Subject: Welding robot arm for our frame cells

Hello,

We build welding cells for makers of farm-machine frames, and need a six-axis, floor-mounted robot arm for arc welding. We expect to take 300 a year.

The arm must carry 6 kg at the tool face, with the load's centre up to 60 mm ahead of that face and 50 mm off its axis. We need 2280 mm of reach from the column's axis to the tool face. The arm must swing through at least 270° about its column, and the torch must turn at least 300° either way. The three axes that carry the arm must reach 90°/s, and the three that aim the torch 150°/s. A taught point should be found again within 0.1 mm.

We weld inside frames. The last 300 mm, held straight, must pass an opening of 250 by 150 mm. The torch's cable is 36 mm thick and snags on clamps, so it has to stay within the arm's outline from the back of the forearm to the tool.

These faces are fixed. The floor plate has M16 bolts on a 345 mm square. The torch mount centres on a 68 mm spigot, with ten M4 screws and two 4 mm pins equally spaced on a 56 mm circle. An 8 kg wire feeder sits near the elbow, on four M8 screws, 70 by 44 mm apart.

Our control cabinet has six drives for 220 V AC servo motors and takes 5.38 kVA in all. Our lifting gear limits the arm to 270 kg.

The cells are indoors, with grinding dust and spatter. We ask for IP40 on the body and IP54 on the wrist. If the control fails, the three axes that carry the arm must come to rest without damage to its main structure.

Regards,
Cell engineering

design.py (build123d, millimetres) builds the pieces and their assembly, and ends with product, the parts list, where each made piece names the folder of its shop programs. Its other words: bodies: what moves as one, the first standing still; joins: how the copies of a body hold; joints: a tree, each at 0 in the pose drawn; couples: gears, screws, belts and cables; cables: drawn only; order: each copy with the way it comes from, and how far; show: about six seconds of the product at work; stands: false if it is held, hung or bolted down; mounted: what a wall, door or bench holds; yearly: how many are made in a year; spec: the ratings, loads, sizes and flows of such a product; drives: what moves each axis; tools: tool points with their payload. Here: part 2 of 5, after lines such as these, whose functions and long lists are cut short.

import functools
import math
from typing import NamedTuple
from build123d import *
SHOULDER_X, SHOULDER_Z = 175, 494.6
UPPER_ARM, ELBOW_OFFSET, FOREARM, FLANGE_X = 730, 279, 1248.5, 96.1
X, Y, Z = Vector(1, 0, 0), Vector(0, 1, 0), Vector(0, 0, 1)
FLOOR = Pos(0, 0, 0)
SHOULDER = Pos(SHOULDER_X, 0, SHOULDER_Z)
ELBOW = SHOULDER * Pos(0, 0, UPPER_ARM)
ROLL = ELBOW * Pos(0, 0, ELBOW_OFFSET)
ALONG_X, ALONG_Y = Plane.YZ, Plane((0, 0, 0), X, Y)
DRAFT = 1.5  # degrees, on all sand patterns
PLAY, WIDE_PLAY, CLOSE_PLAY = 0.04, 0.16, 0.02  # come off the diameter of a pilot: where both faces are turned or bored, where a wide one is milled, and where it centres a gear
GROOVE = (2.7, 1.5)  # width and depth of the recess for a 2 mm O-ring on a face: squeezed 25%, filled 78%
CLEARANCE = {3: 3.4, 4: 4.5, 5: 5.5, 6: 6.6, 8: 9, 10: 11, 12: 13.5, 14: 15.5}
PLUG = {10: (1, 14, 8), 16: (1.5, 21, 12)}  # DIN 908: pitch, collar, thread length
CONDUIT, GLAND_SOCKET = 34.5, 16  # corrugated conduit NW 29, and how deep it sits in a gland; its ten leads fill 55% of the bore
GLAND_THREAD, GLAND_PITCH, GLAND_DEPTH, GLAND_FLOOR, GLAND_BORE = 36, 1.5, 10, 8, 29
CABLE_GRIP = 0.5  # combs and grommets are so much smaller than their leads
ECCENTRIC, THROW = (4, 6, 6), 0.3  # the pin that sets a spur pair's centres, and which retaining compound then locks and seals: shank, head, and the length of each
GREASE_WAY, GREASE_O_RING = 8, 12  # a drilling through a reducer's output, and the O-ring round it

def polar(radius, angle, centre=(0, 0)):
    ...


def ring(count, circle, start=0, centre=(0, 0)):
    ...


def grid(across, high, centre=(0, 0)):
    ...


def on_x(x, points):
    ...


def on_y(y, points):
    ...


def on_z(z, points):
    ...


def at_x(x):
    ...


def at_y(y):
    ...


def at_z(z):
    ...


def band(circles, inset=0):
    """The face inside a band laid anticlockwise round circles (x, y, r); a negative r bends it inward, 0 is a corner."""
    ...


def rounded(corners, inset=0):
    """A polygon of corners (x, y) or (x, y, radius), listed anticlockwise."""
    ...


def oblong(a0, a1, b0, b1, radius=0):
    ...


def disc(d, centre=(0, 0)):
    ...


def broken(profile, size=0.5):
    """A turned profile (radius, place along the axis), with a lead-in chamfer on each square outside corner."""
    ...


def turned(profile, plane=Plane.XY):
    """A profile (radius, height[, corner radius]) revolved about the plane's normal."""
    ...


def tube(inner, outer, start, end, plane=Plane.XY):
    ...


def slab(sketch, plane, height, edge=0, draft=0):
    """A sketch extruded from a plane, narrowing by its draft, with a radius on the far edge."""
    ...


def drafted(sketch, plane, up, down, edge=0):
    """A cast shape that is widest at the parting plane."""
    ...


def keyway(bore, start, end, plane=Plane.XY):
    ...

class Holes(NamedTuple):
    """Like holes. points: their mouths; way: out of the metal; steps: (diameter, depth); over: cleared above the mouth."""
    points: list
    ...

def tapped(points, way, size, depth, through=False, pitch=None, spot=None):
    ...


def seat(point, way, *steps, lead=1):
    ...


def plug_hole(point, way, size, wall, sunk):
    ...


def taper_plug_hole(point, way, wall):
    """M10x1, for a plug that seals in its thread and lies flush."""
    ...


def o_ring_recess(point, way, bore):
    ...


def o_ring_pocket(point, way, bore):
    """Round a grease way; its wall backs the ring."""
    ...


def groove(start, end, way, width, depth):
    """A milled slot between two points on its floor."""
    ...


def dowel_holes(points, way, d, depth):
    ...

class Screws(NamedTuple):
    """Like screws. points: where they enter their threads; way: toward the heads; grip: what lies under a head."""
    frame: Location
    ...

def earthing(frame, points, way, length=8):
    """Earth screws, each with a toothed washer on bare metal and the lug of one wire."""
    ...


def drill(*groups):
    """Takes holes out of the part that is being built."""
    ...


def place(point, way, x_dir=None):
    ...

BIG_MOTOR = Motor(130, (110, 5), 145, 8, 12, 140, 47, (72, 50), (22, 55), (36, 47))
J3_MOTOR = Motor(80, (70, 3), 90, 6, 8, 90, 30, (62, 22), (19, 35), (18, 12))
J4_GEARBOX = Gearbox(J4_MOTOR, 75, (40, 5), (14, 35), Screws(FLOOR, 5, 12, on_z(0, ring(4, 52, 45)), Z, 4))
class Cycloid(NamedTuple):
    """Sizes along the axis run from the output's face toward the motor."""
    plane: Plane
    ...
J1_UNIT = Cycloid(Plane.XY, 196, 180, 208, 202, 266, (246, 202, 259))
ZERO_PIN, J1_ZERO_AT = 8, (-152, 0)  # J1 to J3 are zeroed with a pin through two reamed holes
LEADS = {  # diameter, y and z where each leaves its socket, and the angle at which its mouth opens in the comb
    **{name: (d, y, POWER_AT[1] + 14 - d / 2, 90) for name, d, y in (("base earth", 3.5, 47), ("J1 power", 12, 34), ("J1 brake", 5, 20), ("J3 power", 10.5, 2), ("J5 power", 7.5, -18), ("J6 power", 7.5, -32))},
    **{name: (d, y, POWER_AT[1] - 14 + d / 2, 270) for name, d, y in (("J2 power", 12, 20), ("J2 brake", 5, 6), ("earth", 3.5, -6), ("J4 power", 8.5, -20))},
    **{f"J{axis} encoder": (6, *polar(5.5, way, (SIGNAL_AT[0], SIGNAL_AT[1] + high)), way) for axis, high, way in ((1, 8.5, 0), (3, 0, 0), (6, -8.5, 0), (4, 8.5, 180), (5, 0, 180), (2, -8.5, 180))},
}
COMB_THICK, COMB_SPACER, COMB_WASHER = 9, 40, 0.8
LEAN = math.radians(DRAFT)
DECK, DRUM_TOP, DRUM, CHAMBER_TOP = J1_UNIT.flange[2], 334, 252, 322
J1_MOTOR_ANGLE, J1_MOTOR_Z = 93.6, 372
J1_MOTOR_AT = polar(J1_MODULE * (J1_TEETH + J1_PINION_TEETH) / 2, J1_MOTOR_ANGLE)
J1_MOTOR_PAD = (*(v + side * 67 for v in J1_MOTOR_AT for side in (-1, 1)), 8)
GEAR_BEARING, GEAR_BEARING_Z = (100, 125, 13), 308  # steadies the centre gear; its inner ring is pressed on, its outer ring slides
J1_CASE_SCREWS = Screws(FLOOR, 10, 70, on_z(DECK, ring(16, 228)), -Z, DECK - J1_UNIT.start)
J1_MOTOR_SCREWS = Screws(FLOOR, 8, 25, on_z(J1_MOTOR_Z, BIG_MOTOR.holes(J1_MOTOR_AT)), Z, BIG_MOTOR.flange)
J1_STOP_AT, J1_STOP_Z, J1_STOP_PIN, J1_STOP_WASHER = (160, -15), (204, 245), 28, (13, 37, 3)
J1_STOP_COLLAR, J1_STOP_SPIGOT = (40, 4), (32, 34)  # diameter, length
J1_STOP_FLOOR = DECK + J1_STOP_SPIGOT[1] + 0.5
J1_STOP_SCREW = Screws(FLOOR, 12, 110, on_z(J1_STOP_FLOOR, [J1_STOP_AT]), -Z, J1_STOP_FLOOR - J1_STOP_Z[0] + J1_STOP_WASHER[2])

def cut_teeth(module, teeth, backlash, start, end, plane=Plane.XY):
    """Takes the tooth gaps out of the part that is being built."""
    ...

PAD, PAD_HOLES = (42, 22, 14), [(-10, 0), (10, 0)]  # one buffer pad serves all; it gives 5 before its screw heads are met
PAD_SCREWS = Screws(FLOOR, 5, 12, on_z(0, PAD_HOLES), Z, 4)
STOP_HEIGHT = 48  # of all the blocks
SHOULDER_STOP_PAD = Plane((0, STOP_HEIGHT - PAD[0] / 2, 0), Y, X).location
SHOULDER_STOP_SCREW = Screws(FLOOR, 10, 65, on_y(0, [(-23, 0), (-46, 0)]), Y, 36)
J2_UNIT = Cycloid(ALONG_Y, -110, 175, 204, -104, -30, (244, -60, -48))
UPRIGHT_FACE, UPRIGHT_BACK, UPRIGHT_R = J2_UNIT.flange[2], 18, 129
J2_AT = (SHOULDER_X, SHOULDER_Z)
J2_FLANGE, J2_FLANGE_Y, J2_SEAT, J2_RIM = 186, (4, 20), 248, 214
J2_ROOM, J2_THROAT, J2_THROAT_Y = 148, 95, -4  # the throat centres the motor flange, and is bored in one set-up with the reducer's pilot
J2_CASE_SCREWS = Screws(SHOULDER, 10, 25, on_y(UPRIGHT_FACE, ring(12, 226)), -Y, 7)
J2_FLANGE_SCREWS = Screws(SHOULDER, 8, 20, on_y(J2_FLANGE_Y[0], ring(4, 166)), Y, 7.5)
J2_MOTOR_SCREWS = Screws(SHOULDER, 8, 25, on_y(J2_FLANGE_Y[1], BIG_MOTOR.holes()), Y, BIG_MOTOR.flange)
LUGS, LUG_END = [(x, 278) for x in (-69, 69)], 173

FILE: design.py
ARM_LUG, ARM_LUG_HALF, J2_ZERO_R = (-140, -66, 128, 156), 16, 143.5  # on the upper arm: it meets both stops and takes the zero pin
EYE_AT = (SHOULDER_X, SHOULDER_Z + J2_ZERO_R)
GLAND_AT, GLAND_PLATE_THICK = (-4, 370), 4.76
GLAND_PLATE = [(-62, 344, 4), (66, 344, 4), (66, 378, 4), (32, 405, 4), (-50, 405, 4), (-62, 389, 4)]
GLAND_PLATE_SCREWS = Screws(FLOOR, 5, 14, on_y(UPRIGHT_FACE, [(-52, 353), (-44, 397), (26, 397), (57, 354)]), -Y, GLAND_PLATE_THICK)
TURNTABLE_EARTH_SCREW = earthing(FLOOR, on_z(DRUM_TOP + 5, [(-48 - 14 * k, 44) for k in range(3)]), Z)  # from the socket, to the elbow, and to the upper arm
FRONT_STOP_ANGLE, REAR_STOP_ANGLE = 115, 73  # five degrees past the range; leaning forward, the elbow touches the floor just past 120
FRONT_STOP_PLACE = Rot(0, FRONT_STOP_ANGLE, 0) * Pos(ARM_LUG_HALF + PAD[2], UPRIGHT_FACE, sum(ARM_LUG[2:]) / 2) * Rot(0, 0, 180)
REAR_STOP_PLACE = Rot(0, -REAR_STOP_ANGLE, 0) * Pos(-ARM_LUG_HALF - PAD[2], UPRIGHT_FACE, sum(ARM_LUG[2:]) / 2) * Rot(180, 0, 0)
J2_STOP_SCREWS, J2_PAD_SCREWS = SHOULDER_STOP_SCREW.moved(SHOULDER, FRONT_STOP_PLACE), PAD_SCREWS.moved(SHOULDER, FRONT_STOP_PLACE * SHOULDER_STOP_PAD)
REAR_STOP_SCREWS, REAR_PAD_SCREWS = SHOULDER_STOP_SCREW.moved(SHOULDER, REAR_STOP_PLACE), PAD_SCREWS.moved(SHOULDER, REAR_STOP_PLACE * SHOULDER_STOP_PAD)
FRONT_EAR, REAR_EAR = (27, 104, 100, 160, 5), (-104, -27, 100, 160, 5)  # seats of the two stops, before they are turned about J2
TURNTABLE_PLUGS = [((0, 2 - DRUM / 2, 312), -Y), ((J1_MOTOR_AT[0], J1_MOTOR_AT[1] + 43, 298), Y)]
J2_OUTLET_WAY = Vector(-0.5, 0, math.sqrt(0.75))  # the old grease leaves at the upright's back
TURNTABLE_HOLES = {
    "J1 pilot": seat((0, 0, DECK), -Z, (J1_UNIT.body, 16)),
    "gear bearing": seat((0, 0, GEAR_BEARING_Z + 1), -Z, (GEAR_BEARING[1] + 0.03, GEAR_BEARING[2] - 0.5))._replace(over=3),
    "tube seal": seat((0, 0, CHAMBER_TOP), -Z, (72, 7), (62, DRUM_TOP - CHAMBER_TOP + 3)),
    "J1 case": J1_CASE_SCREWS.tap(),
    "J1 stop's seat": seat((*J1_STOP_AT, DECK), -Z, (J1_STOP_SPIGOT[0], J1_STOP_FLOOR - DECK), lead=0.5),
    "J1 stop": J1_STOP_SCREW.tap(),
    "J1 zero": Holes(on_z(DECK, [J1_ZERO_AT]), -Z, [(ZERO_PIN, 13)], fit=True, lead=0.3),
    "earth": TURNTABLE_EARTH_SCREW.tap(),
    "J1 motor O-ring": o_ring_recess((*J1_MOTOR_AT, J1_MOTOR_Z), Z, BIG_MOTOR.pilot[0]),
    "J1 motor": seat((*J1_MOTOR_AT, J1_MOTOR_Z - GROOVE[1]), Z, (BIG_MOTOR.pilot[0], 6 - GROOVE[1]), lead=0.5),
    "J1 motor screws": J1_MOTOR_SCREWS.tap(),
    "J2 pilot": seat((SHOULDER_X, UPRIGHT_FACE, SHOULDER_Z), -Y, (J2_UNIT.body, 22)),
    "J2 case": J2_CASE_SCREWS.tap().seen_from(FLOOR, SHOULDER),
    "gland plate": GLAND_PLATE_SCREWS.tap(),
    "J2 stop": J2_STOP_SCREWS.tap().seen_from(FLOOR, SHOULDER),
    "J2 stop's dowels": J2_STOP_SCREWS.dowel_seats().seen_from(FLOOR, SHOULDER),
    "rear stop": REAR_STOP_SCREWS.tap().seen_from(FLOOR, SHOULDER),
    "rear stop's dowels": REAR_STOP_SCREWS.dowel_seats().seen_from(FLOOR, SHOULDER),
    "throat": seat((SHOULDER_X, J2_THROAT_Y, SHOULDER_Z), -Y, (J2_THROAT, J2_FLANGE_Y[0] - J2_THROAT_Y), lead=0),
    "near lugs": tapped(on_y(-LUG_END, LUGS), -Y, 8, 16),
    "near plug": plug_hole(*TURNTABLE_PLUGS[0], 10, 20, 1),
    "J2 flange": seat((SHOULDER_X, UPRIGHT_BACK, SHOULDER_Z), Y, (J2_FLANGE, UPRIGHT_BACK - J2_FLANGE_Y[0])),
    "J2 flange O-ring": o_ring_recess((SHOULDER_X, J2_FLANGE_Y[0], SHOULDER_Z), Y, J2_THROAT),
    "J2 flange screws": J2_FLANGE_SCREWS.tap().seen_from(FLOOR, SHOULDER),
    "far lugs": tapped(on_y(LUG_END, LUGS), Y, 8, 16),
    "far plug": plug_hole(*TURNTABLE_PLUGS[1], 10, 9, 2),
    "J2 outlet": taper_plug_hole(Vector(SHOULDER_X, -16, SHOULDER_Z) + J2_OUTLET_WAY * (UPRIGHT_R - 0.5), J2_OUTLET_WAY, UPRIGHT_R - J2_ROOM / 2),
    "eye": Holes(on_y(-42, [EYE_AT]), -Y, [(ZERO_PIN, 45)], fit=True, over=1),
}


def front_ear():
    return Pos(J2_AT) * Rot(0, 0, -FRONT_STOP_ANGLE) * oblong(*FRONT_EAR)


def rear_ear():
    return Pos(J2_AT) * Rot(0, 0, REAR_STOP_ANGLE) * oblong(*REAR_EAR)


def earth_pad():
    return band([(p.X, p.Y, 7) for p in TURNTABLE_EARTH_SCREW.points[::2]])


def upright(stock=0):
    parting, pad = at_y(0), -UPRIGHT_FACE + stock
    with BuildPart() as part:
        add(drafted(band([(-78, 300, 10), (166, 245, 10), (*J2_AT, UPRIGHT_R), (-78, 354, 10)]), parting, -UPRIGHT_FACE - 3, UPRIGHT_BACK - 2, 3))
        add(slab(disc(J2_SEAT, J2_AT), at_y(-40), pad - 40, draft=DRAFT))
        add(slab(rounded(GLAND_PLATE), at_y(-44), pad - 44, draft=DRAFT))
        add(drafted(front_ear(), parting, pad, 3))
        add(drafted(rear_ear(), parting, pad, 3))
        add(slab(disc(J2_RIM, J2_AT), at_y(10), 10 - UPRIGHT_BACK - stock, draft=DRAFT))
        add(slab(rounded([(126, 286, 5), (176, 286, 5), (201, 328, 5), (126, 328, 5)]), at_y(-38), 20, draft=-3), mode=Mode.SUBTRACT)
        add(drafted(rounded([(154, 612, 3), (196, 612, 3), (185, 652, 7), (165, 652, 7)]), parting, 42, 3, 1))  # eye for the zero pin, carried on to the parting
        for way in (60, -30):  # cable window
            add(slab(oblong(-34, 34, 315, 388, 10), parting, way, draft=-DRAFT), mode=Mode.SUBTRACT)
    return part.part


def turntable_outside(stock=0):
    with BuildPart() as part:
        add(turned([(0, DECK - 8), (150, DECK - 8), (150, 272, 6), (DRUM / 2, 278, 4), (DRUM / 2, DRUM_TOP - 2, 6), (0, DRUM_TOP + 3)]))
        add(upright(stock))
        for centre in LUGS:
            add(drafted(disc(27, centre), at_y(0), LUG_END + stock, LUG_END + stock))
        add(drafted(oblong(J1_ZERO_AT[0] - 10, -140, DECK - 8, 272, 2), at_y(0), 12, 12))  # ear for the zero pin
        add(slab(earth_pad(), at_z(DRUM_TOP - 2), 7 + stock))
        add(slab(disc(90, J1_MOTOR_AT), at_z(DECK - 8), 90))
        add(slab(oblong(*J1_MOTOR_PAD), at_z(DRUM_TOP - 6), J1_MOTOR_Z - DRUM_TOP + 6 + stock))
        with BuildSketch(at_y(10)):  # gusset under the shoulder motor
            Polygon((100, 314), (244, 372), (238, 387), (100, 330), align=None)
        with BuildSketch(at_y(78)):
            Polygon((72, 305), (92, 313), (90, 324), (72, 316), align=None)
        loft(ruled=True)
        split(bisect_by=at_z(DECK - stock), keep=Keep.TOP)
    return part.part


def turntable_room():
    """Gear chamber, pinion well and the shoulder reducer's grease room."""
    with BuildPart() as part:
        add(turned([(0, DECK - 20), (101, DECK - 20), (101, DECK + 13), (105, DECK + 15), (105, CHAMBER_TOP, 5), (75, CHAMBER_TOP, 3), (74, GEAR_BEARING_Z + 1), (59.5, GEAR_BEARING_Z + 1), (59.5, CHAMBER_TOP), (27, CHAMBER_TOP), (27, DRUM_TOP + 8), (0, DRUM_TOP + 8)]))
        add(turned([(0, 283), (36, 283, 3), (36, J1_MOTOR_Z - 9), (51, J1_MOTOR_Z - 9), (51, J1_MOTOR_Z + 15), (0, J1_MOTOR_Z + 15)], Plane((*J1_MOTOR_AT, 0))))
        add(turned([(0, -75), (98.5, -75), (98.5, -25), (J2_ROOM / 2, -25), (J2_ROOM / 2, J2_THROAT_Y, 3), (J2_THROAT / 2 - 3, J2_THROAT_Y), (J2_THROAT / 2 - 3, 7), (89.5, 7), (89.5, 45), (0, 45)], Plane((SHOULDER_X, 0, SHOULDER_Z), X, Y)))
    return part.part


def make_turntable():
    with BuildPart() as part:
        add(turntable_outside())
        add(turntable_room(), mode=Mode.SUBTRACT)
        drill(*TURNTABLE_HOLES.values())
    return part.part


GLAND_HOLE = tapped(on_y(UPRIGHT_FACE - GLAND_PLATE_THICK, [GLAND_AT]), -Y, GLAND_THREAD, GLAND_PLATE_THICK, True, GLAND_PITCH)


def make_gland_plate():
    with BuildPart() as part:
        add(slab(rounded(GLAND_PLATE), at_y(UPRIGHT_FACE), GLAND_PLATE_THICK))
        drill(GLAND_PLATE_SCREWS.clear(), GLAND_HOLE)
    return part.part


def motor_flange_profile():
    (back, front), rim, pilot, spigot = J2_FLANGE_Y, J2_FLANGE / 2 - 0.25, BIG_MOTOR.pilot[0] / 2, (J2_THROAT - PLAY) / 2
    return broken([(30, J2_THROAT_Y), (spigot, J2_THROAT_Y), (spigot, back), (rim, back), (rim, front),
                   (pilot + GROOVE[0], front), (pilot + GROOVE[0], front - GROOVE[1]), (pilot, front - GROOVE[1]), (pilot, front - 6), (30, front - 6)], 0.8)


J2_FLANGE_PROFILE = motor_flange_profile()
J2_FLANGE_HOLES = [J2_FLANGE_SCREWS.clear(8.5), J2_MOTOR_SCREWS.tap(J2_FLANGE_Y[1] - J2_FLANGE_Y[0])]


def make_motor_flange():
    with BuildPart() as part:
        add(turned(J2_FLANGE_PROFILE, ALONG_Y))
        drill(*J2_FLANGE_HOLES)
    return part.part


# ================================================================ upper arm, about J2
J3_UNIT = Cycloid(ALONG_Y, -126, 135, 160, -120, -58, (190, -95, -86))
LOWER_FACE, UPPER_FACE = J2_UNIT.face + 4, J3_UNIT.face + 4
LOWER_FLOOR, UPPER_FLOOR = -133, -153
LOWER_HUB, UPPER_HUB, LOWER_RECESS, UPPER_RECESS, ARM_WALL = 200, 152, 182, 134, 8
ARM_CROWN = [(-115, -149), (0, -195), (95, -229), (135, -241), (250, -254), (375, -256), (500, -247), (595, -231), (645, -218), (730, -190), (830, -156)]  # height, y of the outer face
ARM_ROWS = [(5, -111, 97, 18), (60, -116, 91, 12), (115, -126, 81, 7), (180, -139, 71, 4), (285, -158, 65, 4), (400, -168, 60, 4), (520, -166, 58, 4), (600, -160, 60, 5), (660, -151, 65, 10), (725, -141, 73, 16)]  # height, inner face, half width, run-out of the edge radius
ARM_GROOVE = [(150, -243), (572, -235)]
ARM_PADS, ARM_PLATE, ARM_PLATE_HOLES = [(135, -249), (594, -237)], (70, 24, 3.42), [(-24, 0), (24, 0)]
HUB_WASHER = 4.76  # a plate lies under each cluster of hub screws
LOWER_CLUSTER, LOWER_CLUSTER_TURNS = [polar(r, a) for r, a in ((71, -15), (71, 0), (71, 15), (52, 0))], (90, 210, 330)
UPPER_CLUSTER, UPPER_CLUSTER_TURNS = [(37, -28), (41, 0), (37, 28)], (0, 180)
LOWER_WASHER_PLACES, UPPER_WASHER_PLACES = ([at_y(floor).location * Rot(0, 0, turn) for turn in turns] for floor, turns in ((LOWER_FLOOR, LOWER_CLUSTER_TURNS), (UPPER_FLOOR, UPPER_CLUSTER_TURNS)))
LOWER_HUB_SCREWS = Screws(SHOULDER, 10, 45, [(spot * Pos(*p, LOWER_FLOOR - J2_UNIT.face)).position for spot in LOWER_WASHER_PLACES for p in LOWER_CLUSTER], -Y, J2_UNIT.face - LOWER_FLOOR + HUB_WASHER)
UPPER_HUB_SCREWS = Screws(ELBOW, 14, 50, [(spot * Pos(*p, UPPER_FLOOR - J3_UNIT.face)).position for spot in UPPER_WASHER_PLACES for p in UPPER_CLUSTER], -Y, J3_UNIT.face - UPPER_FLOOR + HUB_WASHER)
ARM_PLATE_SCREW = Screws(FLOOR, 4, 12, on_z(0, ARM_PLATE_HOLES), Z, ARM_PLATE[2], True)
ARM_PLATE_SCREWS = Screws(SHOULDER, 4, 12, [Vector(x, y, z) for z, y in ARM_PADS for x, _ in ARM_PLATE_HOLES], -Y, ARM_PLATE[2], True)
BLANKING_SCREWS = Screws(SHOULDER, 6, 8, [Vector(x, y, z) for z, y in ((106, -231), (645, -214)) for x in (-36, 36)], -Y, 0)
J2_DOWEL, J3_DOWEL = on_y(J2_UNIT.face, [polar(60, 270)]), on_y(J3_UNIT.face, [(0, 44)])
J3_STOP_X, J3_STOP_R, J3_STOP_SPLAY, J3_BOSS_R, J3_REAR_BOSS = -3, 118, 30, 112, 116  # two bosses of the elbow meet the stop's two pads, at -78 and at 112 degrees
J3_PAD_PLACES = [Rot(0, turn, 0) * Plane((side * J3_STOP_X, UPPER_FACE + STOP_HEIGHT - PAD[0] / 2, -J3_STOP_R), Y, X * side).location for side, turn in ((1, 0), (-1, J3_STOP_SPLAY))]
J3_STOP_SCREWS = Screws(ELBOW, 8, 65, on_y(UPPER_FACE, [polar(115, 270 - J3_STOP_SPLAY / 2 + a) for a in (-4.2, 4.2)]), Y, 39.5)
J3_PAD_SCREWS, J3_UPPER_PAD_SCREWS = (PAD_SCREWS.moved(ELBOW, spot) for spot in J3_PAD_PLACES)
J3_STOP_SEAT, EAR_BACK = (-67, 6, UPPER_ARM - 131, UPPER_ARM - 86), -140.5
HUB_O_RING = 22  # round the grease inlet
J3_INLET = Vector(20, J3_UNIT.face, -46)  # the new grease goes through the reducer, and the old leaves at the elbow's back
ARM_EARTH_SCREW = earthing(SHOULDER, on_y(LOWER_FLOOR, [polar(66, 30)]), -Y)
HARNESS_Y, SCOOP_D, SCOOP_Z = -187, 66, UPPER_ARM - 44
WINDOW = (-26, 26, HARNESS_Y - 22, HARNESS_Y + 22, 20)  # passes the conduit
LUG_WEB = (LOWER_FACE - 2, 104), (-84, ARM_LUG[2])  # ties the stop lug to the hub: y and height of its slanted edge, at the hub and at the lug
GROMMET_Z, GROMMET_THICK, GROMMET_SQUEEZE = (96, UPPER_ARM - 95), 12, 1.2
J2_OUTPUT_HOLES = [LOWER_HUB_SCREWS.tap(), dowel_holes(J2_DOWEL, -Y, 8, 11)]
J3_OUTPUT_HOLES = [UPPER_HUB_SCREWS.tap(), dowel_holes(J3_DOWEL, -Y, 8, 11), Holes([J3_INLET], -Y, [(GREASE_WAY, J3_UNIT.end + 2 - J3_UNIT.face)])]
J2_OUTPUT_INSIDE = [(26, J2_UNIT.end + 2), (26, -46), (12, -46), (12, -98), (5, -98)]
J3_OUTPUT_INSIDE = [(10.5, J3_UNIT.end + 2), (10.5, -112), (0, -112)]
ARM_HOLES = {
    "J2 pilot": seat((0, LOWER_FACE, 0), Y, (J2_UNIT.output, LOWER_FACE - J2_UNIT.face)),
    "J3 pilot": seat((0, UPPER_FACE, UPPER_ARM), Y, (J3_UNIT.output, UPPER_FACE - J3_UNIT.face)),
    "J2 dowel": dowel_holes(J2_DOWEL, Y, 8, 11),
    "J3 dowel": dowel_holes(J3_DOWEL, Y, 8, 11).seen_from(SHOULDER, ELBOW),
    "lower hub": LOWER_HUB_SCREWS._replace(grip=J2_UNIT.face - LOWER_FLOOR).clear(),
    "upper hub": UPPER_HUB_SCREWS._replace(grip=J3_UNIT.face - UPPER_FLOOR).clear().seen_from(SHOULDER, ELBOW),
    "stop": J3_STOP_SCREWS.tap().seen_from(SHOULDER, ELBOW),
    "stop's dowels": J3_STOP_SCREWS.dowel_seats().seen_from(SHOULDER, ELBOW),
    "J2 zero": dowel_holes(on_y(ARM_LUG[1], [(0, J2_ZERO_R)]), Y, ZERO_PIN, 14),
    "J3 zero": Holes(on_y(UPPER_FACE, [(J3_BOSS_R, UPPER_ARM)]), Y, [(ZERO_PIN, UPPER_FACE - EAR_BACK)], fit=True, lead=0.3),
    "J3 inlet": taper_plug_hole((J3_INLET.X, UPPER_FLOOR, UPPER_ARM + J3_INLET.Z), -Y, J3_UNIT.face - UPPER_FLOOR),
    "inlet's O-ring": o_ring_pocket(J3_INLET + Z * UPPER_ARM, Y, GREASE_O_RING),
    "earth": ARM_EARTH_SCREW.tap(),
    "plug": tapped([Vector(0, LOWER_FLOOR, 0)], -Y, 16, J2_UNIT.face - LOWER_FLOOR, True, PLUG[16][0]),
    "plug's O-ring": o_ring_pocket((0, J2_UNIT.face, 0), Y, HUB_O_RING),
    "plates": ARM_PLATE_SCREWS.tap(),
    "blanking": tapped([p - Y * 2 for p in BLANKING_SCREWS.points], -Y, 6, 12, spot=(11, 2))._replace(over=6),
}


def crown_at(z):
    (z0, y0), (z1, y1) = next((a, b) for a, b in zip(ARM_CROWN, ARM_CROWN[1:]) if b[0] >= z)
    return y0 + (y1 - y0) * (z - z0) / (z1 - z0)


def arm_section(z, outer, inner, half, radii):
    lean = half * math.tan(LEAN) * 1.2
    return at_z(z) * rounded([(0, inner), (-half, inner - lean, radii[1]), (-half, outer + lean, radii[0]), (0, outer), (half, outer + lean, radii[0]), (half, inner - lean, radii[1])])


def arm_groove(radius, grown=0):
    (z0, y0), (z1, y1) = ARM_GROOVE
    start, end = Vector(0, y0 - radius, z0), Vector(0, y1 - radius, z1)
    return tube(0, 2 * (radius + grown), 0, (end - start).length, Plane(start, X, end - start))


def beyond_crown(side):
    """What lies outside the arm's outer face, on one side of the parting."""
    with BuildPart() as part:
        with BuildSketch(Plane.YZ):
            with BuildLine():
                Spline(*[(y, z) for z, y in ARM_CROWN])
                Polyline(ARM_CROWN[-1][::-1], (-320, ARM_CROWN[-1][0]), (-320, ARM_CROWN[0][0]), ARM_CROWN[0][::-1])
            make_face()
        extrude(amount=120, dir=(side, math.tan(LEAN) * 1.2, 0))
    return part.part


def hub_ear():
    """The eye for the zero pin, on the upper hub's flange."""
    return band([(80, UPPER_ARM, 18), (J3_BOSS_R, UPPER_ARM, 9)])


def lug_outline():
    """The stop lug with its web, seen along x."""
    (root, tip, low, high), (foot, head), sunk = ARM_LUG, LUG_WEB, LOWER_HUB / 2 - 6
    return rounded([(root, sunk, 4), (foot[0], sunk, 4), (*foot, 4), (*head, 4), (tip, low, 4), (tip, high, 4), (root, high, 4)])


def arm_outside(stock=0):
    upper, parting = Plane((0, 0, UPPER_ARM), X, Y), Plane.YZ
    with BuildPart() as part:
        loft([arm_section(z, crown_at(z) - run_out, inner, half, (24, 12)) for z, inner, half, run_out in ARM_ROWS])
        add(tube(0, LOWER_HUB, -250, LOWER_FACE + stock, ALONG_Y))
        add(turned([(0, -230), (UPPER_HUB / 2, -230), (UPPER_HUB / 2, -139, 2), (89, -136, 2), (89, UPPER_FACE + stock), (0, UPPER_FACE + stock)], upper))
        add([beyond_crown(1), beyond_crown(-1)], mode=Mode.SUBTRACT)
        add(arm_groove(26), mode=Mode.SUBTRACT)
        for z, y in ARM_PADS:
            add(slab(band([(-24, z, 12.5), (24, z, 12.5)]), at_y(y + 22), 22 + stock))
        for z in (UPPER_ARM - 36, UPPER_ARM + 36):  # ribs of the upper hub
            for side in (1, -1):
                add(slab(rounded([(side * x, y) for x, y in ((55, -134), (55, -166), (66, -166), (80, -134))][::side]), at_z(z - 3), 6))
        add(slab(hub_ear(), at_y(UPPER_FACE + stock), 25) & drafted(oblong(EAR_BACK, -100, UPPER_ARM - 50, UPPER_ARM + 50), parting, 130, 1))
        add(drafted(lug_outline(), parting, ARM_LUG_HALF, ARM_LUG_HALF, 2))
        add(drafted(oblong(-165, -110, *J3_STOP_SEAT[2:], 2), parting, J3_STOP_SEAT[1], -J3_STOP_SEAT[0]).split(at_y(UPPER_FACE + stock)))  # seat of the elbow stop
    return part.part

def arm_room(stock=0):
    """The two recesses, and the hollow with a cable window into each."""
    rows = [(LOWER_RECESS / 2 + 22, -126, 81), *[row[:3] for row in ARM_ROWS[3:8]], (UPPER_ARM - UPPER_RECESS / 2 - 30, -156, 62)]
    with BuildPart() as part:
        loft([arm_section(z, crown_at(z) + ARM_WALL + 1, inner - ARM_WALL, half - ARM_WALL, (14, 6)) for z, inner, half in rows])
        add(arm_groove(26, ARM_WALL), mode=Mode.SUBTRACT)
        add(turned([(0, -275), (LOWER_RECESS / 2, -275), (LOWER_RECESS / 2, LOWER_FLOOR + 1.5, 4), (83, LOWER_FLOOR + 1.5), (81.5 - stock, LOWER_FLOOR - stock), (0, LOWER_FLOOR - stock)], ALONG_Y))
        add(turned([(0, -275), (UPPER_RECESS / 2, -275), (UPPER_RECESS / 2, UPPER_FLOOR + 1.5, 4), (61, UPPER_FLOOR + 1.5), (59.5 - stock, UPPER_FLOOR - stock), (0, UPPER_FLOOR - stock)], Plane((0, 0, UPPER_ARM), X, Y)))
        add(slab(disc(SCOOP_D, (0, SCOOP_Z)), at_y(-275), -277 - WINDOW[3], 5))  # leads the conduit out of the upper recess
        add(slab(oblong(*WINDOW), at_z(70), 60))
        add(slab(oblong(*WINDOW), at_z(UPPER_ARM - 115), 70))
    return part.part


def make_upper_arm():
    with BuildPart() as part:
        add(arm_outside())
        add(arm_room(), mode=Mode.SUBTRACT)
        drill(*ARM_HOLES.values())
    return part.part


def elbow_stop_outline():
    corners = [(spot * Pos(0, side * PAD[1] / 2)).position for spot in J3_PAD_PLACES for side in (-1, 1)]
    return rounded([(p.X, p.Z) for p in corners])


J3_STOP_HOLES = [J3_STOP_SCREWS.clear(STOP_HEIGHT - J3_STOP_SCREWS.grip), J3_STOP_SCREWS.dowel_seats(-1), J3_PAD_SCREWS.tap(), J3_UPPER_PAD_SCREWS.tap()]


def make_elbow_stop():
    with BuildPart() as part:
        add(slab(elbow_stop_outline(), at_y(UPPER_FACE), -STOP_HEIGHT))
        drill(*J3_STOP_HOLES)
    return part.part


def make_grommet():
    """Slit, so that it goes round the conduit; its window squeezes it shut between the ribs."""
    with BuildPart() as part:
        with BuildSketch():
            RectangleRounded(WINDOW[1] - WINDOW[0] + 2 * GROMMET_SQUEEZE, WINDOW[3] - WINDOW[2] + 2 * GROMMET_SQUEEZE, WINDOW[4] + GROMMET_SQUEEZE)
            Circle((CONDUIT - CABLE_GRIP) / 2, mode=Mode.SUBTRACT)
            Rectangle(0.6, 30, align=(Align.CENTER, Align.MIN), mode=Mode.SUBTRACT)
        extrude(amount=GROMMET_THICK)
    return part.part


def make_arm_plate():
    with BuildPart() as part:
        with BuildSketch():
            SlotOverall(*ARM_PLATE[:2])
        extrude(amount=ARM_PLATE[2])
        drill(ARM_PLATE_SCREW.clear())
    return part.part


def hub_washer(cluster, size, radius):
    with BuildPart() as part:
        with BuildSketch():
            add(band([(*p, radius) for p in cluster]))
            with Locations(*cluster):
                Circle(CLEARANCE[size] / 2, mode=Mode.SUBTRACT)
        extrude(amount=HUB_WASHER)
    return part.part


def make_lower_hub_washer():
    return hub_washer(LOWER_CLUSTER, LOWER_HUB_SCREWS.size, 10.2)


def make_upper_hub_washer():
    return hub_washer(UPPER_CLUSTER, UPPER_HUB_SCREWS.size, 12.5)


# ================================================================ elbow, about J3
J3_FACE, J3_MOTOR_Y, TUB_FACE, WEB_HALF, ELBOW_WALL = J3_UNIT.flange[2], 14, 112, 72, 7
J3_THROAT, J3_THROAT_Y = J3_MOTOR.pilot[0], -6  # the throat centres the motor, and is bored in one set-up with the reducer's pilot
TUB = [(0, 0, 99), (105, 62, 54)]
WEB_FRONT, WEB_REAR = [(62, -79), (197, 15), (253, 65), (295, 118), (321, 163), (335, 202), (340, 250)], [(176, 250), (160, 174), (137, 148), (103, 127), (60, 112), (-14, 99)]
WEB_STEP = (30, 20, 5)  # the arm's side of the neck steps down along its front edge: from, to, depth
J4_BARREL, J4_REAR, J4_FRONT, J4_LEDGE = 152, 150, 361, 289
SIDE_FACE, SIDE_COVER_THICK, SIDE_BLEND = -176, 16, 6
SIDE_BOX = [(J4_REAR - 12, 236, 8), (246, 163, 30), (326, 163, 56), (326, 339, 38), (170, 339, 14), (J4_REAR - 12, 306, 8)]
SIDE_COVER = [(J4_REAR, 230, 8), (247, 165, 30), (324, 165, 54), (324, 337, 36), (171, 337, 14), (J4_REAR, 316, 8)]
SIDE_PANEL = [(J4_REAR, 230, 8), (247, 165, 30), (309, 172, 50), (309, 331, 34), (171, 337, 14), (J4_REAR, 316, 8)]
SIDE_OPENING = [(165, 237, 8), (250, 178, 20), (311, 178, 42), (311, 324, 24), (176, 324, 8), (165, 312, 8)]
SIDE_COVER_SCREWS = Screws(ELBOW, 4, 12, on_y(SIDE_FACE, [(246, 331), (311, 318), (318, 254), (306, 185), (244, 174), (157, 234), (157, 312)]), -Y, 5)
J3_CASE_SCREWS = Screws(ELBOW, 8, 25, on_y(J3_FACE, ring(16, 175)), -Y, J3_FACE - J3_UNIT.flange[1])
J3_MOTOR_SCREWS = Screws(ELBOW, 6, 20, on_y(J3_MOTOR_Y, J3_MOTOR.holes()), Y, J3_MOTOR.flange)
J3_MOTOR_PLACE = ELBOW * place((0, J3_MOTOR_Y, 0), -Y, -Z)
TUB_SCREWS = Screws(ELBOW, 5, 16, on_y(TUB_FACE, [*(polar(91, a) for a in (-48, 110, 175, 240)), *(polar(46, a, TUB[1][:2]) for a in (-40, 75))]), Y, 6)
TUB_COVER_HEIGHT, COVER_WALL = 58, 4
ROLL_AT = (0, ELBOW_OFFSET)
# The forearm turns in a crossed-roller bearing, and a gearmotor drives it by a spur pair in a closed grease room
# An eccentric pin shifts the drive plate by up to 0.2 until the mesh has 0.02 of backlash at its tightest: J4 is left 2 minutes of play
J4_MODULE, J4_TEETH, J4_PINION_TEETH, J4_BACKLASH, J4_GEARBOX_RATIO = 1.25, 90, 24, 0.01, 10
J4_MOTOR_ANGLE = 184
J4_MOTOR_AT = polar(J4_MODULE * (J4_TEETH + J4_PINION_TEETH) / 2, J4_MOTOR_ANGLE)
J4_BEARING, J4_SEAT, J4_RING_SEAT, J4_RING_ROOM = (90, 130, 16), 329, 351, 146
J4_CHAMBER, J4_WELL, J4_THROAT, J4_PILOT = (300, 319, 132), 38, 118, 96  # round the wheel (from, to, diameter), round the pinion, before the bearing, and for the drive plate
DRIVE_PLATE_THICK, DRIVE_SEAT, DRIVE_CIRCLE, DRIVE_SLIDE = 9.5, 2.5, 57.5, 0.2  # how deep the drive plate lies in its ledge, the radius of its screws, and how far it slides each way
DRIVE_PLATE_FACE = J4_LEDGE - DRIVE_PLATE_THICK
J4_RING_SCREWS = Screws(ROLL, 4, 14, on_x(J4_RING_SEAT, ring(16, 138, 11.25)), X, 5)
DRIVE_PLATE_SCREWS = Screws(ROLL, 5, 20, on_x(J4_LEDGE, [*(polar(DRIVE_CIRCLE, a) for a in (130, 78, 26, -18, -58, -120)), (-108, -24), (-108, 14)]), -X, DRIVE_PLATE_THICK)
J4_ECCENTRIC = Vector(J4_LEDGE, *polar(-DRIVE_CIRCLE, J4_MOTOR_ANGLE))
ELBOW_EARTH_SCREW = earthing(ROLL, on_x(J4_LEDGE, [(-130, -2), (-120.5, -2)]), -X)  # from the turntable, and to the forearm
REAR_COVER_THICK, HOOD, HOOD_HEIGHT = 6, (-136, -32.5, -43.5, 33.5), 67  # the hood covers the J4 motor's encoder
REAR_COVER_SCREWS = Screws(ROLL, 4, 14, on_x(J4_REAR, [*(polar(70, a) for a in (115, 40, -40, -115)), (-170, 14), (-170, -26)]), -X, REAR_COVER_THICK)
# The torch cable has a tube of its own from the rear cover to the wrist; the wrist leads twist round the outside of it
SLEEVE, BUSH_SEAT, SLEEVE_BUSH = (44.45, 1.6), 52, (56, 12, 6)  # the bush's flange, its length and that of its spigot
ZERO_PAD, ZERO_KEY = (322, J4_FRONT - 2, -82), 3.175  # J4 is at zero when a key lies in the pad's slot and in the zero plate's notch
ZERO_SLOT = on_x(ZERO_PAD[1] - 5, [(ZERO_PAD[2] + 3, ELBOW_OFFSET), (ZERO_PAD[2] - 3, ELBOW_OFFSET)])
SKIRT = [(186, 196), (243, 154, 36), (290, 154, 25), (312, 190, 12), (300, 230), (190, 230)]  # blends the side box into the neck
FEEDER_FACE, FEEDER_AT = 80, (266, ELBOW_OFFSET)  # pad for the wire feeder
FEEDER_PAD = (FEEDER_AT[0] - 47, FEEDER_AT[0] + 47, ELBOW_OFFSET - 34, ELBOW_OFFSET + 34, 8)
SLOPE_WAY, SIDE_BOX_GROWN = Vector(SIDE_BOX[1][1] - SIDE_BOX[0][1], 0, SIDE_BOX[0][0] - SIDE_BOX[1][0]).normalized(), 2.5  # the side box's slanted wall
ELBOW_GLAND_WAY = SLOPE_WAY * math.cos(LEAN) - Y * math.sin(LEAN)
ELBOW_GLAND_AT = Vector(SIDE_BOX[0][0], -124, SIDE_BOX[0][1]) + SLOPE_WAY.cross(Y) * 80 + SLOPE_WAY * (SIDE_BOX_GROWN - 123 * math.tan(LEAN))
ELBOW_PLATE_PLANE, ELBOW_PLATE, ELBOW_WINDOW = Plane(ELBOW_GLAND_AT, SLOPE_WAY.cross(Y), ELBOW_GLAND_WAY), (72, 66), 40  # the plate that carries the conduit's gland, and the hole behind it
ELBOW_PLATE_SCREW = Screws(FLOOR, 4, 12, on_z(0, grid(58, 52)), Z, GLAND_PLATE_THICK)
ELBOW_PLATE_SCREWS = ELBOW_PLATE_SCREW.moved(ELBOW, ELBOW_PLATE_PLANE.location)
ELBOW_PLATE_HOLE = tapped(on_z(GLAND_PLATE_THICK, [(0, 0)]), Z, GLAND_THREAD, GLAND_PLATE_THICK, True, GLAND_PITCH)
J3_OUTLET_WAY, J3_BOSS_FACE = Vector(-1, 0, 1).normalized(), -92
J4_PLUG_WAYS = [Vector(0, *polar(1, a)) for a in (60, -15)]  # grease in at the gears, and out at the bearing
ELBOW_HOLES = {
    "J3 pilot": seat((0, J3_FACE, 0), -Y, (J3_UNIT.body, 31)),
    "J3 case": J3_CASE_SCREWS.tap(),
    "side cover": SIDE_COVER_SCREWS.tap(),
    "J3 motor O-ring": o_ring_recess((0, J3_MOTOR_Y, 0), Y, J3_MOTOR.pilot[0]),
    "J3 motor": seat((0, J3_THROAT_Y, 0), -Y, (J3_THROAT, J3_MOTOR_Y - J3_THROAT_Y), lead=0),
    "J3 outlet": taper_plug_hole(J3_OUTLET_WAY * 102 - Y * 25, J3_OUTLET_WAY, 16),
    "J3 zero": dowel_holes(on_y(J3_BOSS_FACE, [(J3_BOSS_R, 0)]), -Y, ZERO_PIN, 14),
    "J3 motor screws": J3_MOTOR_SCREWS.tap(),
    "tub": TUB_SCREWS.tap(),
    "feeder": tapped(on_y(FEEDER_FACE, grid(70, 44, FEEDER_AT)), Y, 8, 12),
    "J4 ring": Holes([Vector(J4_FRONT, *ROLL_AT)], X, [(J4_RING_ROOM, J4_FRONT - J4_RING_SEAT)]),
    "J4 bearing": seat((J4_RING_SEAT, *ROLL_AT), X, (J4_BEARING[1] + 0.06, J4_RING_SEAT - J4_SEAT), (J4_THROAT, J4_RING_SEAT - J4_CHAMBER[1])),
    "J4 pilot": seat((J4_CHAMBER[0], *ROLL_AT), X, (J4_PILOT, J4_CHAMBER[0] - J4_LEDGE), lead=0),
    "J4 ring screws": J4_RING_SCREWS.tap().seen_from(ELBOW, ROLL),
    **{name: taper_plug_hole(Vector(x, *ROLL_AT) + way * J4_BARREL / 2, way, wall) for name, x, way, wall in zip(("J4 inlet", "J4 outlet"), (310, 323), J4_PLUG_WAYS, (11, 18))},
    "drive plate": DRIVE_PLATE_SCREWS.tap(J4_CHAMBER[0] - J4_LEDGE).seen_from(ELBOW, ROLL),
    "eccentric": Holes([J4_ECCENTRIC], -X, [(ECCENTRIC[0], J4_CHAMBER[0] - J4_LEDGE)], fit=True).seen_from(ELBOW, ROLL),
    "earth": ELBOW_EARTH_SCREW.tap().seen_from(ELBOW, ROLL),
    "rear cover": REAR_COVER_SCREWS.tap().seen_from(ELBOW, ROLL),
    "harness": Holes([ELBOW_GLAND_AT], ELBOW_GLAND_WAY, [(ELBOW_WINDOW, 11)], over=1),
    "harness plate": ELBOW_PLATE_SCREWS.tap(11),
}


def web(inset=0):
    """The neck between the two barrels: a flowing outline, drafted and rounded on both sides."""
    front, rear = (Edge.make_spline([Vector(*p) for p in points]) for points in (WEB_FRONT, WEB_REAR))
    lean, sections = WEB_HALF * math.tan(LEAN), []
    for k in range(9):
        a, b = front @ (k / 8), rear @ (1 - k / 8)
        across = (a - b).normalized()
        slant = [1 / abs(across.cross(edge % t).Z) for edge, t in ((rear, 1 - k / 8), (front, k / 8))]
        near, far, half, r = inset * slant[0], (a - b).length - inset * slant[1], WEB_HALF - inset, 14 - inset
        step = [(far + (0.75 * inset - WEB_STEP[0]) * slant[1], -half, 6), (far + (0.75 * inset - WEB_STEP[1]) * slant[1], WEB_STEP[2] - half, 6), (far - lean * slant[1], WEB_STEP[2] - half, r - 4)]
        corners = [(near, 0), (near + lean * slant[0], -half, r), *step, (far, 0), (far - lean * slant[1], half, r), (near + lean * slant[0], half, r)]
        way = Vector(across.X, 0, across.Y)
        sections.append(Plane((b.X, 0, b.Y), way, way.cross(Y)) * rounded(corners))
    with BuildPart() as part:
        loft(sections)
    return part.part


def rear_outline(radius, outer, low, high, centre=(0, 0), corner=8):
    """A circle about J4 with a tongue toward the side box."""
    y, z = centre
    neck = [-math.sqrt((radius + 10) ** 2 - (v + 10) ** 2) for v in (high, -low)]
    return band([(y, z, radius), (y + neck[0] - 0.3, z + high + 10, -10), (outer + corner, z + high - corner, corner), (outer + corner, z + low + corner, corner), (y + neck[1] - 0.3, z + low - 10, -10)])


def elbow_plate_outline():
    return oblong(*(side * size / 2 for size in ELBOW_PLATE for side in (-1, 1)), 5)


def elbow_outside(stock=0):
    parting, barrel = at_y(0), Plane((0, *ROLL_AT), Y, X)
    with BuildPart() as part:
        add(turned([(0, J4_REAR - 20), (J4_BARREL / 2, J4_REAR - 20), (J4_BARREL / 2, J4_FRONT + stock), (0, J4_FRONT + stock)], barrel))
        add(slab(rounded(SIDE_BOX, -SIDE_BOX_GROWN), at_y(-1), -SIDE_FACE - 1 + stock, draft=DRAFT))
        fillet([edge for edge in part.edges(Select.NEW) if edge.center().Y < -3], SIDE_BLEND)
        add(web())
        add(turned([(0, J3_FACE - stock), (96, J3_FACE - stock), (96.6, -62), (101, -60, 1), (102.5, 0), (99.5, TUB_FACE - 2), (0, TUB_FACE - 2)], ALONG_Y))
        add(slab(band(TUB, -2), parting, -TUB_FACE - stock, draft=1.1))
        add(slab(rounded(SKIRT), at_y(2 - WEB_HALF), 12, draft=38))
        add(slab(disc(28, (J3_BOSS_R, 0)), at_y(-40), -40 - J3_BOSS_FACE, 2, DRAFT))  # meets the stop's front pad and takes the zero pin
        add(slab(oblong(90, J3_BOSS_R, -10, 10), at_y(-41), 42, 2, DRAFT))  # its rib
        add(drafted(disc(30, polar(J3_BOSS_R, J3_REAR_BOSS)), parting, -J3_BOSS_FACE, 3, (2, 1)))  # meets its rear pad
        add(drafted(Rot(0, 0, J3_REAR_BOSS) * oblong(90, J3_BOSS_R, -14, 14), parting, -J3_FACE - 3, 3, (2, 1)))  # its rib
        add(drafted(oblong(-10, 10, 85, 118, 9), parting, 60, 60, 2))  # lifting boss
        add(slab(oblong(*ZERO_PAD[:2], ELBOW_OFFSET - 11, ELBOW_OFFSET + 11, 2), at_y(-60), -60 - ZERO_PAD[2], 1, DRAFT))
        add(slab(oblong(*FEEDER_PAD), at_y(40), 40 - FEEDER_FACE - stock, draft=DRAFT))
        add(slab(oblong(-200, 200, 195, 370), at_x(J4_REAR - stock), -30), mode=Mode.SUBTRACT)
    return part.part


def elbow_room(stock=0):
    """One hollow runs from the J3 motor's tub through the neck to the forearm drive."""
    barrel, well = (Plane((0, y, ELBOW_OFFSET + z), Y, X) for y, z in ((0, 0), J4_MOTOR_AT))
    wall, ledge, (near, far, chamber) = ELBOW_WALL, J4_LEDGE - DRIVE_SEAT, J4_CHAMBER
    pilot, throat, seat_r = (d / 2 - 3 for d in (J4_PILOT, J4_THROAT, J4_BEARING[1]))
    with BuildPart() as part:
        add(web(wall))
        add(tube(0, 2 * 97, -90, J3_MOTOR_Y - 4, ALONG_Y), mode=Mode.SUBTRACT)
        add(slab(band(TUB, wall), at_y(J3_MOTOR_Y - 4), J3_MOTOR_Y - 4 - TUB_FACE + 17))
        add(tube(0, 112, 0, J3_MOTOR_Y + stock, ALONG_Y), mode=Mode.SUBTRACT)
        add(slab(band(TUB, 15), at_y(TUB_FACE - 20), -45))
        add(turned([(0, -110), (77, -110), (77, -52), (88, -46, 4), (88, J3_THROAT_Y, 4), (J3_THROAT / 2 - 3, J3_THROAT_Y), (J3_THROAT / 2 - 3, J3_MOTOR_Y + 6), (0, J3_MOTOR_Y + 6)], ALONG_Y))
        add(tube(0, J4_BARREL - 2 * wall, J4_REAR + 14, ledge, barrel))
        add(slab(rounded(SIDE_BOX, wall), at_y(-30), -SIDE_FACE - 30 - 14) & slab(oblong(-200, 0, 100, 400), at_x(J4_REAR + 14), 200))
        add(tube(0, J4_BARREL - 1, ledge, J4_FRONT, barrel), mode=Mode.SUBTRACT)  # the gear housing
        add(slab(rear_outline(66, -134, -40, 28, ROLL_AT, 24), at_x(ledge), J4_CHAMBER[0] - ledge), mode=Mode.SUBTRACT)  # ledge of the drive plate
        add(tube(0, J4_WELL + 2 * wall, ledge + 1, J4_CHAMBER[1] + wall, well), mode=Mode.SUBTRACT)
        add(slab(elbow_plate_outline(), ELBOW_PLATE_PLANE.offset(-11), 16), mode=Mode.SUBTRACT)  # under the gland's plate
        add(slab(oblong(60, 90, ELBOW_OFFSET - 32, ELBOW_OFFSET + 32), at_x(214), ledge + 1 - 214), mode=Mode.SUBTRACT)  # under the feeder pad
        add(slab(rear_outline(65, -165, -43, 32, ROLL_AT), at_x(J4_REAR - 25), ledge - J4_REAR + 25))
        add(slab(rounded(SIDE_OPENING), at_y(SIDE_FACE + 16), 40))
        add(turned([(0, ledge - 1), (pilot, ledge - 1), (pilot, near), (chamber / 2, near, 2), (chamber / 2, far, 2), (throat, far), (throat, J4_SEAT + 3), (seat_r, J4_SEAT + 3), (seat_r, J4_FRONT + 25), (0, J4_FRONT + 25)], barrel))
        add(tube(0, J4_WELL, ledge - 1, far, well))
    return part.part


def drive_seat():
    return at_x(J4_LEDGE) * rear_outline(64, -136, -41, 29.5, ROLL_AT, 25.5)


def make_elbow_housing():
    with BuildPart() as part:
        add(elbow_outside())
        add(elbow_room(), mode=Mode.SUBTRACT)
        extrude(drive_seat(), DRIVE_SEAT, -X, mode=Mode.SUBTRACT)
        add(groove(*ZERO_SLOT, X, ZERO_KEY, 6), mode=Mode.SUBTRACT)
        drill(*ELBOW_HOLES.values())
    return part.part


def make_elbow_plate():
    with BuildPart() as part:
        add(slab(elbow_plate_outline(), Plane.XY, GLAND_PLATE_THICK))
        drill(ELBOW_PLATE_SCREW.clear(), ELBOW_PLATE_HOLE)
    return part.part


def screw_notches(screws, plane, base, height, d, grown=0):
    """Drafted hollows that lead a driver to the screws at a cover's rim; grown, they are the bosses inside."""
    return [slab(disc(d + 2 * grown, tuple(plane.to_local_coords(p))[:2]), plane.offset(base), height, draft=-2) for p in screws.points]


TUB_PLANE = Plane((0, TUB_FACE, 0), X, Y)


def tub_outline(inset):
    return band([(x, -z, r) for x, z, r in TUB], inset)


def tub_outside(stock=0):
    with BuildPart() as part:
        add(slab(tub_outline(-0.1 * stock), TUB_PLANE.offset(-stock), TUB_COVER_HEIGHT + stock, 16, 6))
        add(screw_notches(TUB_SCREWS, TUB_PLANE, TUB_SCREWS.grip, 70, 17), mode=Mode.SUBTRACT)
    return part.part


def tub_room():
    with BuildPart() as part:
        add(slab(tub_outline(COVER_WALL - 1), TUB_PLANE.offset(-10), TUB_COVER_HEIGHT + 10 - COVER_WALL, 12, 6))
        add(screw_notches(TUB_SCREWS, TUB_PLANE, -11, 80, 16.4, COVER_WALL), mode=Mode.SUBTRACT)
    return part.part


def make_motor_cover():
    with BuildPart() as part:
        add(tub_outside())
        add(tub_room(), mode=Mode.SUBTRACT)
        drill(TUB_SCREWS.clear())
    return part.part


SIDE_POCKET = [(170, 241, 10), (253, 186, 20), (296, 186, 34), (296, 317, 24), (170, 317, 14)]
SIDE_COVER_HOLES = SIDE_COVER_SCREWS.clear(SIDE_COVER_THICK - SIDE_COVER_SCREWS.grip)._replace(steps=[(18, SIDE_COVER_THICK - SIDE_COVER_SCREWS.grip), (CLEARANCE[4], SIDE_COVER_THICK)])


def make_side_cover():
    with BuildPart() as part:
        add(slab(rounded(SIDE_COVER), at_y(SIDE_FACE), SIDE_COVER_THICK))
        add(slab(oblong(140, 340, 150, 350) - rounded(SIDE_PANEL), at_y(SIDE_FACE - SIDE_COVER_SCREWS.grip), 20), mode=Mode.SUBTRACT)
        add(slab(rounded(SIDE_POCKET), at_y(SIDE_FACE), SIDE_COVER_THICK - 3), mode=Mode.SUBTRACT)
        drill(SIDE_COVER_HOLES)
    return part.part


def rear_cover_outline(inset=0):
    return rear_outline(75.5 - inset, SIDE_FACE + inset, inset - 52, 40 - inset)


def hood_outline(inset=0):
    return rounded([(HOOD[a], HOOD[b], 10) for a, b in ((0, 2), (1, 2), (1, 3), (0, 3))], inset)


def rear_cover_outside(stock=0):
    with BuildPart() as part:
        add(slab(rear_cover_outline(), at_x(J4_REAR + stock), -REAR_COVER_THICK - stock, draft=2))
        add(slab(hood_outline(), at_x(J4_REAR - 1), 1 - HOOD_HEIGHT, 5, 1))
    return part.part


def hood_room():
    return slab(hood_outline(COVER_WALL), at_x(J4_REAR + 4), COVER_WALL - HOOD_HEIGHT - 4, 2, 1)


REAR_BUSH_SEAT = seat((J4_REAR, 0, 0), X, (BUSH_SEAT, REAR_COVER_THICK), lead=0.5)


def make_rear_cover():
    with BuildPart() as part:
        add(rear_cover_outside())
        add(hood_room(), mode=Mode.SUBTRACT)
        drill(REAR_COVER_SCREWS.clear(), REAR_BUSH_SEAT)
    return part.part


# ================================================================ J4, about the forearm's axis above J3
CLAMP_GAP = 0.15  # what clamps a ring of a crossed-roller bearing stands so far off its own seat
J4_BORE, J4_GEAR_X, J4_REAR_SEAL, J4_FRONT_SEAL = 62, (302, 316), (70, 85, 8), (100, 115, 9)
J4_BEARING_FACE, PLATE_SPIGOT = J4_SEAT + J4_BEARING[2], J4_LEDGE + 3
J4_SHAFT_FACE, J4_SPIGOT = J4_BEARING_FACE - CLAMP_GAP, (68, 4)
J4_GEARBOX_PLACE = ROLL * place((DRIVE_PLATE_FACE, *J4_MOTOR_AT), X, Z)
J4_MOTOR_PLACE = J4_GEARBOX_PLACE * Pos(0, 0, -J4_GEARBOX.length)
J4_PINION_PLACE = ROLL * place((DRIVE_PLATE_FACE, *J4_MOTOR_AT), X, Y) * Rot(0, 0, J4_MOTOR_ANGLE - 180 + 180 / J4_PINION_TEETH)  # a gap faces the wheel
J4_GEARBOX_SCREWS = J4_GEARBOX.screws.moved(ROLL, ROLL.inverse() * J4_GEARBOX_PLACE)
RING_X, RING_D, RING_SPIGOT = (J4_FRONT + 2, 382), 156, 96
RING_SCREWS = Screws(ROLL, 6, 35, on_x(J4_SHAFT_FACE, ring(10, 77)), X, 24 + CLAMP_GAP)
ROOT_SCREWS = Screws(ROLL, 8, 30, on_x(RING_X[1], ring(6, 137, 30)), X, 14)
ROOT_DOWEL = on_x(RING_X[1], [(68.5, 0)])
ZERO_FLAT, ZERO_PLATE = -76, (14, 32, 3.04)
ZERO_SCREWS = Screws(ROLL, 4, 10, on_y(ZERO_FLAT, [(sum(RING_X) / 2, z) for z in (-10, 10)]), -Y, ZERO_PLATE[2])
LEAD_RADIUS, LEAD_ANGLES = 26.7, {name: -160 + 20 * k for k, name in enumerate(("J5 power", "J5 encoder", "earth", "J6 encoder", "J6 power"))}
WRIST_LEADS = {name: (LEADS[name][0], *polar(LEAD_RADIUS, angle), angle + 180) for name, angle in LEAD_ANGLES.items()}  # their mouths in comb and grommet face the sleeve, which goes in last and shuts them
LEAD_COMB_THICK = 8
LEAD_COMB_SCREWS = Screws(ROLL, 4, 55, on_x(DRIVE_PLATE_FACE, [polar(DRIVE_CIRCLE, a) for a in (-75, -100)]), -X, COMB_SPACER + LEAD_COMB_THICK + COMB_WASHER)
J4_O_RING, ROLL_O_RING, GEARBOX_O_RING = 127, 85, (1.5, 1.15)  # bores of those round the bearing ring's spigot and on the shaft's end; cord and recess of that round the gearbox's pilot
J4_O_RING_X, ROLL_O_RING_X = (J4_BEARING_FACE + 1.3, J4_BEARING_FACE + 1.3 + GROOVE[0]), J4_BEARING_FACE - GROOVE[1]
SEALING_WASHER = (5.7, 9, 1)  # under the heads of the gearbox's screws, which lie in the grease
LEAD_COMB_X, LEAD_GROMMET_SEAT, LEAD_GROMMET_THICK = DRIVE_PLATE_FACE - COMB_SPACER - LEAD_COMB_THICK, 63, 8


def j4_shaft_profile():
    (near, far), tip, tail, journal, spigot = J4_GEAR_X, J4_MODULE * (J4_TEETH + 2) / 2 - 0.05, J4_REAR_SEAL[0] / 2, J4_BEARING[0] / 2 - 0.005, (J4_SPIGOT[0] - CLOSE_PLAY) / 2
    start, end = DRIVE_PLATE_FACE + 1.5, J4_SHAFT_FACE + J4_SPIGOT[1]
    return broken([(J4_BORE / 2, start), (tail, start), (tail, near), (tip, near), (tip, far), (49, far), (49, J4_SEAT), (journal, J4_SEAT),
                   (journal, ROLL_O_RING_X), (journal - GROOVE[0], ROLL_O_RING_X), (journal - GROOVE[0], J4_SHAFT_FACE), (spigot, J4_SHAFT_FACE), (spigot, end), (J4_BORE / 2, end)], 0.8)


def make_j4_shaft():
    with BuildPart() as part:
        add(turned(j4_shaft_profile(), ALONG_X))
        cut_teeth(J4_MODULE, J4_TEETH, J4_BACKLASH, *J4_GEAR_X, ALONG_X)
        drill(RING_SCREWS.tap())
    return part.part


J4_PINION_BORE, J4_PINION_HUB = J4_GEARBOX.shaft[0], 13
J4_PINION_Z = (J4_GEARBOX.collar()[1], J4_GEAR_X[0] - 2 - DRIVE_PLATE_FACE, J4_GEAR_X[1] + 1 - DRIVE_PLATE_FACE)  # hub from, teeth from, to
J4_PINION_HOLE = tapped([Vector(-J4_PINION_HUB, 0, 14)], -X, 4, 7, True)


def j4_pinion_profile():
    (start, near, far), bore, tip = J4_PINION_Z, J4_PINION_BORE / 2, J4_MODULE * (J4_PINION_TEETH + 2) / 2 - 0.05
    return broken([(bore, start), (J4_PINION_HUB, start), (J4_PINION_HUB, near), (tip, near), (tip, far), (bore, far)], 0.4)


def make_j4_pinion():
    with BuildPart() as part:
        add(turned(j4_pinion_profile()))
        cut_teeth(J4_MODULE, J4_PINION_TEETH, J4_BACKLASH, *J4_PINION_Z[1:])
        add(keyway(J4_PINION_BORE, *J4_PINION_Z[::2]), mode=Mode.SUBTRACT)
        drill(J4_PINION_HOLE)
    return part.part


def j4_ring_profile():
    spigot, rim, seal, back = (J4_BEARING[1] - PLAY) / 2, J4_RING_ROOM / 2 - 0.5, J4_FRONT_SEAL[1] / 2, J4_FRONT - J4_FRONT_SEAL[2]
    near, far = J4_RING_SEAT + CLAMP_GAP, J4_RING_SEAT + J4_RING_SCREWS.grip
    return broken([(J4_THROAT / 2, J4_BEARING_FACE), (spigot, J4_BEARING_FACE), (spigot, near), (rim, near), (rim, far), (64.5, far), (64.5, J4_FRONT), (seal, J4_FRONT), (seal, back),
                   (seal - 2.5, back), (seal - 2.5, J4_BEARING_FACE + 1.5), (J4_THROAT / 2, J4_BEARING_FACE + 1.5)])


def make_j4_bearing_ring():
    with BuildPart() as part:
        add(turned(j4_ring_profile(), ALONG_X))
        add(tube(J4_O_RING, J4_BEARING[1] + 1, *J4_O_RING_X, ALONG_X), mode=Mode.SUBTRACT)
        drill(J4_RING_SCREWS.clear())
    return part.part


GEARBOX_SCREW_SEAT, DRIVE_SPIGOT = J4_GEARBOX_SCREWS.grip - SEALING_WASHER[2], J4_PILOT - 2 * DRIVE_SLIDE
DRIVE_PLATE_HOLES = {
    "seal seat": seat((PLATE_SPIGOT, 0, 0), X, J4_REAR_SEAL[1:], (J4_REAR_SEAL[0] + 3, PLATE_SPIGOT - DRIVE_PLATE_FACE), lead=0.5),
    "gearbox pilot": seat((J4_LEDGE, *J4_MOTOR_AT), X, (J4_GEARBOX.pilot[0], DRIVE_PLATE_THICK), lead=0),
    "gearbox screws": J4_GEARBOX_SCREWS._replace(grip=GEARBOX_SCREW_SEAT).clear(DRIVE_PLATE_THICK - GEARBOX_SCREW_SEAT),
    "fixing holes": DRIVE_PLATE_SCREWS.sliding().reversed(),
    "comb threads": LEAD_COMB_SCREWS.tap(DRIVE_PLATE_THICK),
}
GEARBOX_RECESS = Holes([Vector(DRIVE_PLATE_FACE, *J4_MOTOR_AT)], -X, [(J4_GEARBOX.pilot[0] + 4, GEARBOX_O_RING[1])])


def drive_plate_outline():
    return rear_outline(63, -115, -36, 26, corner=12)


def drive_groove(inset=0):
    """The line of the O-ring that runs round the spigot and the gearbox's screws."""
    corners = [(-89.5, 13.5, 8), (-89.5, -23.5, 8)]
    blends = [(-math.sqrt(61 ** 2 - z ** 2) - 0.3, z, -10) for z in (31.5, -41.5)]
    return band([(0, 0, 51), blends[0], *corners, blends[1]], inset)
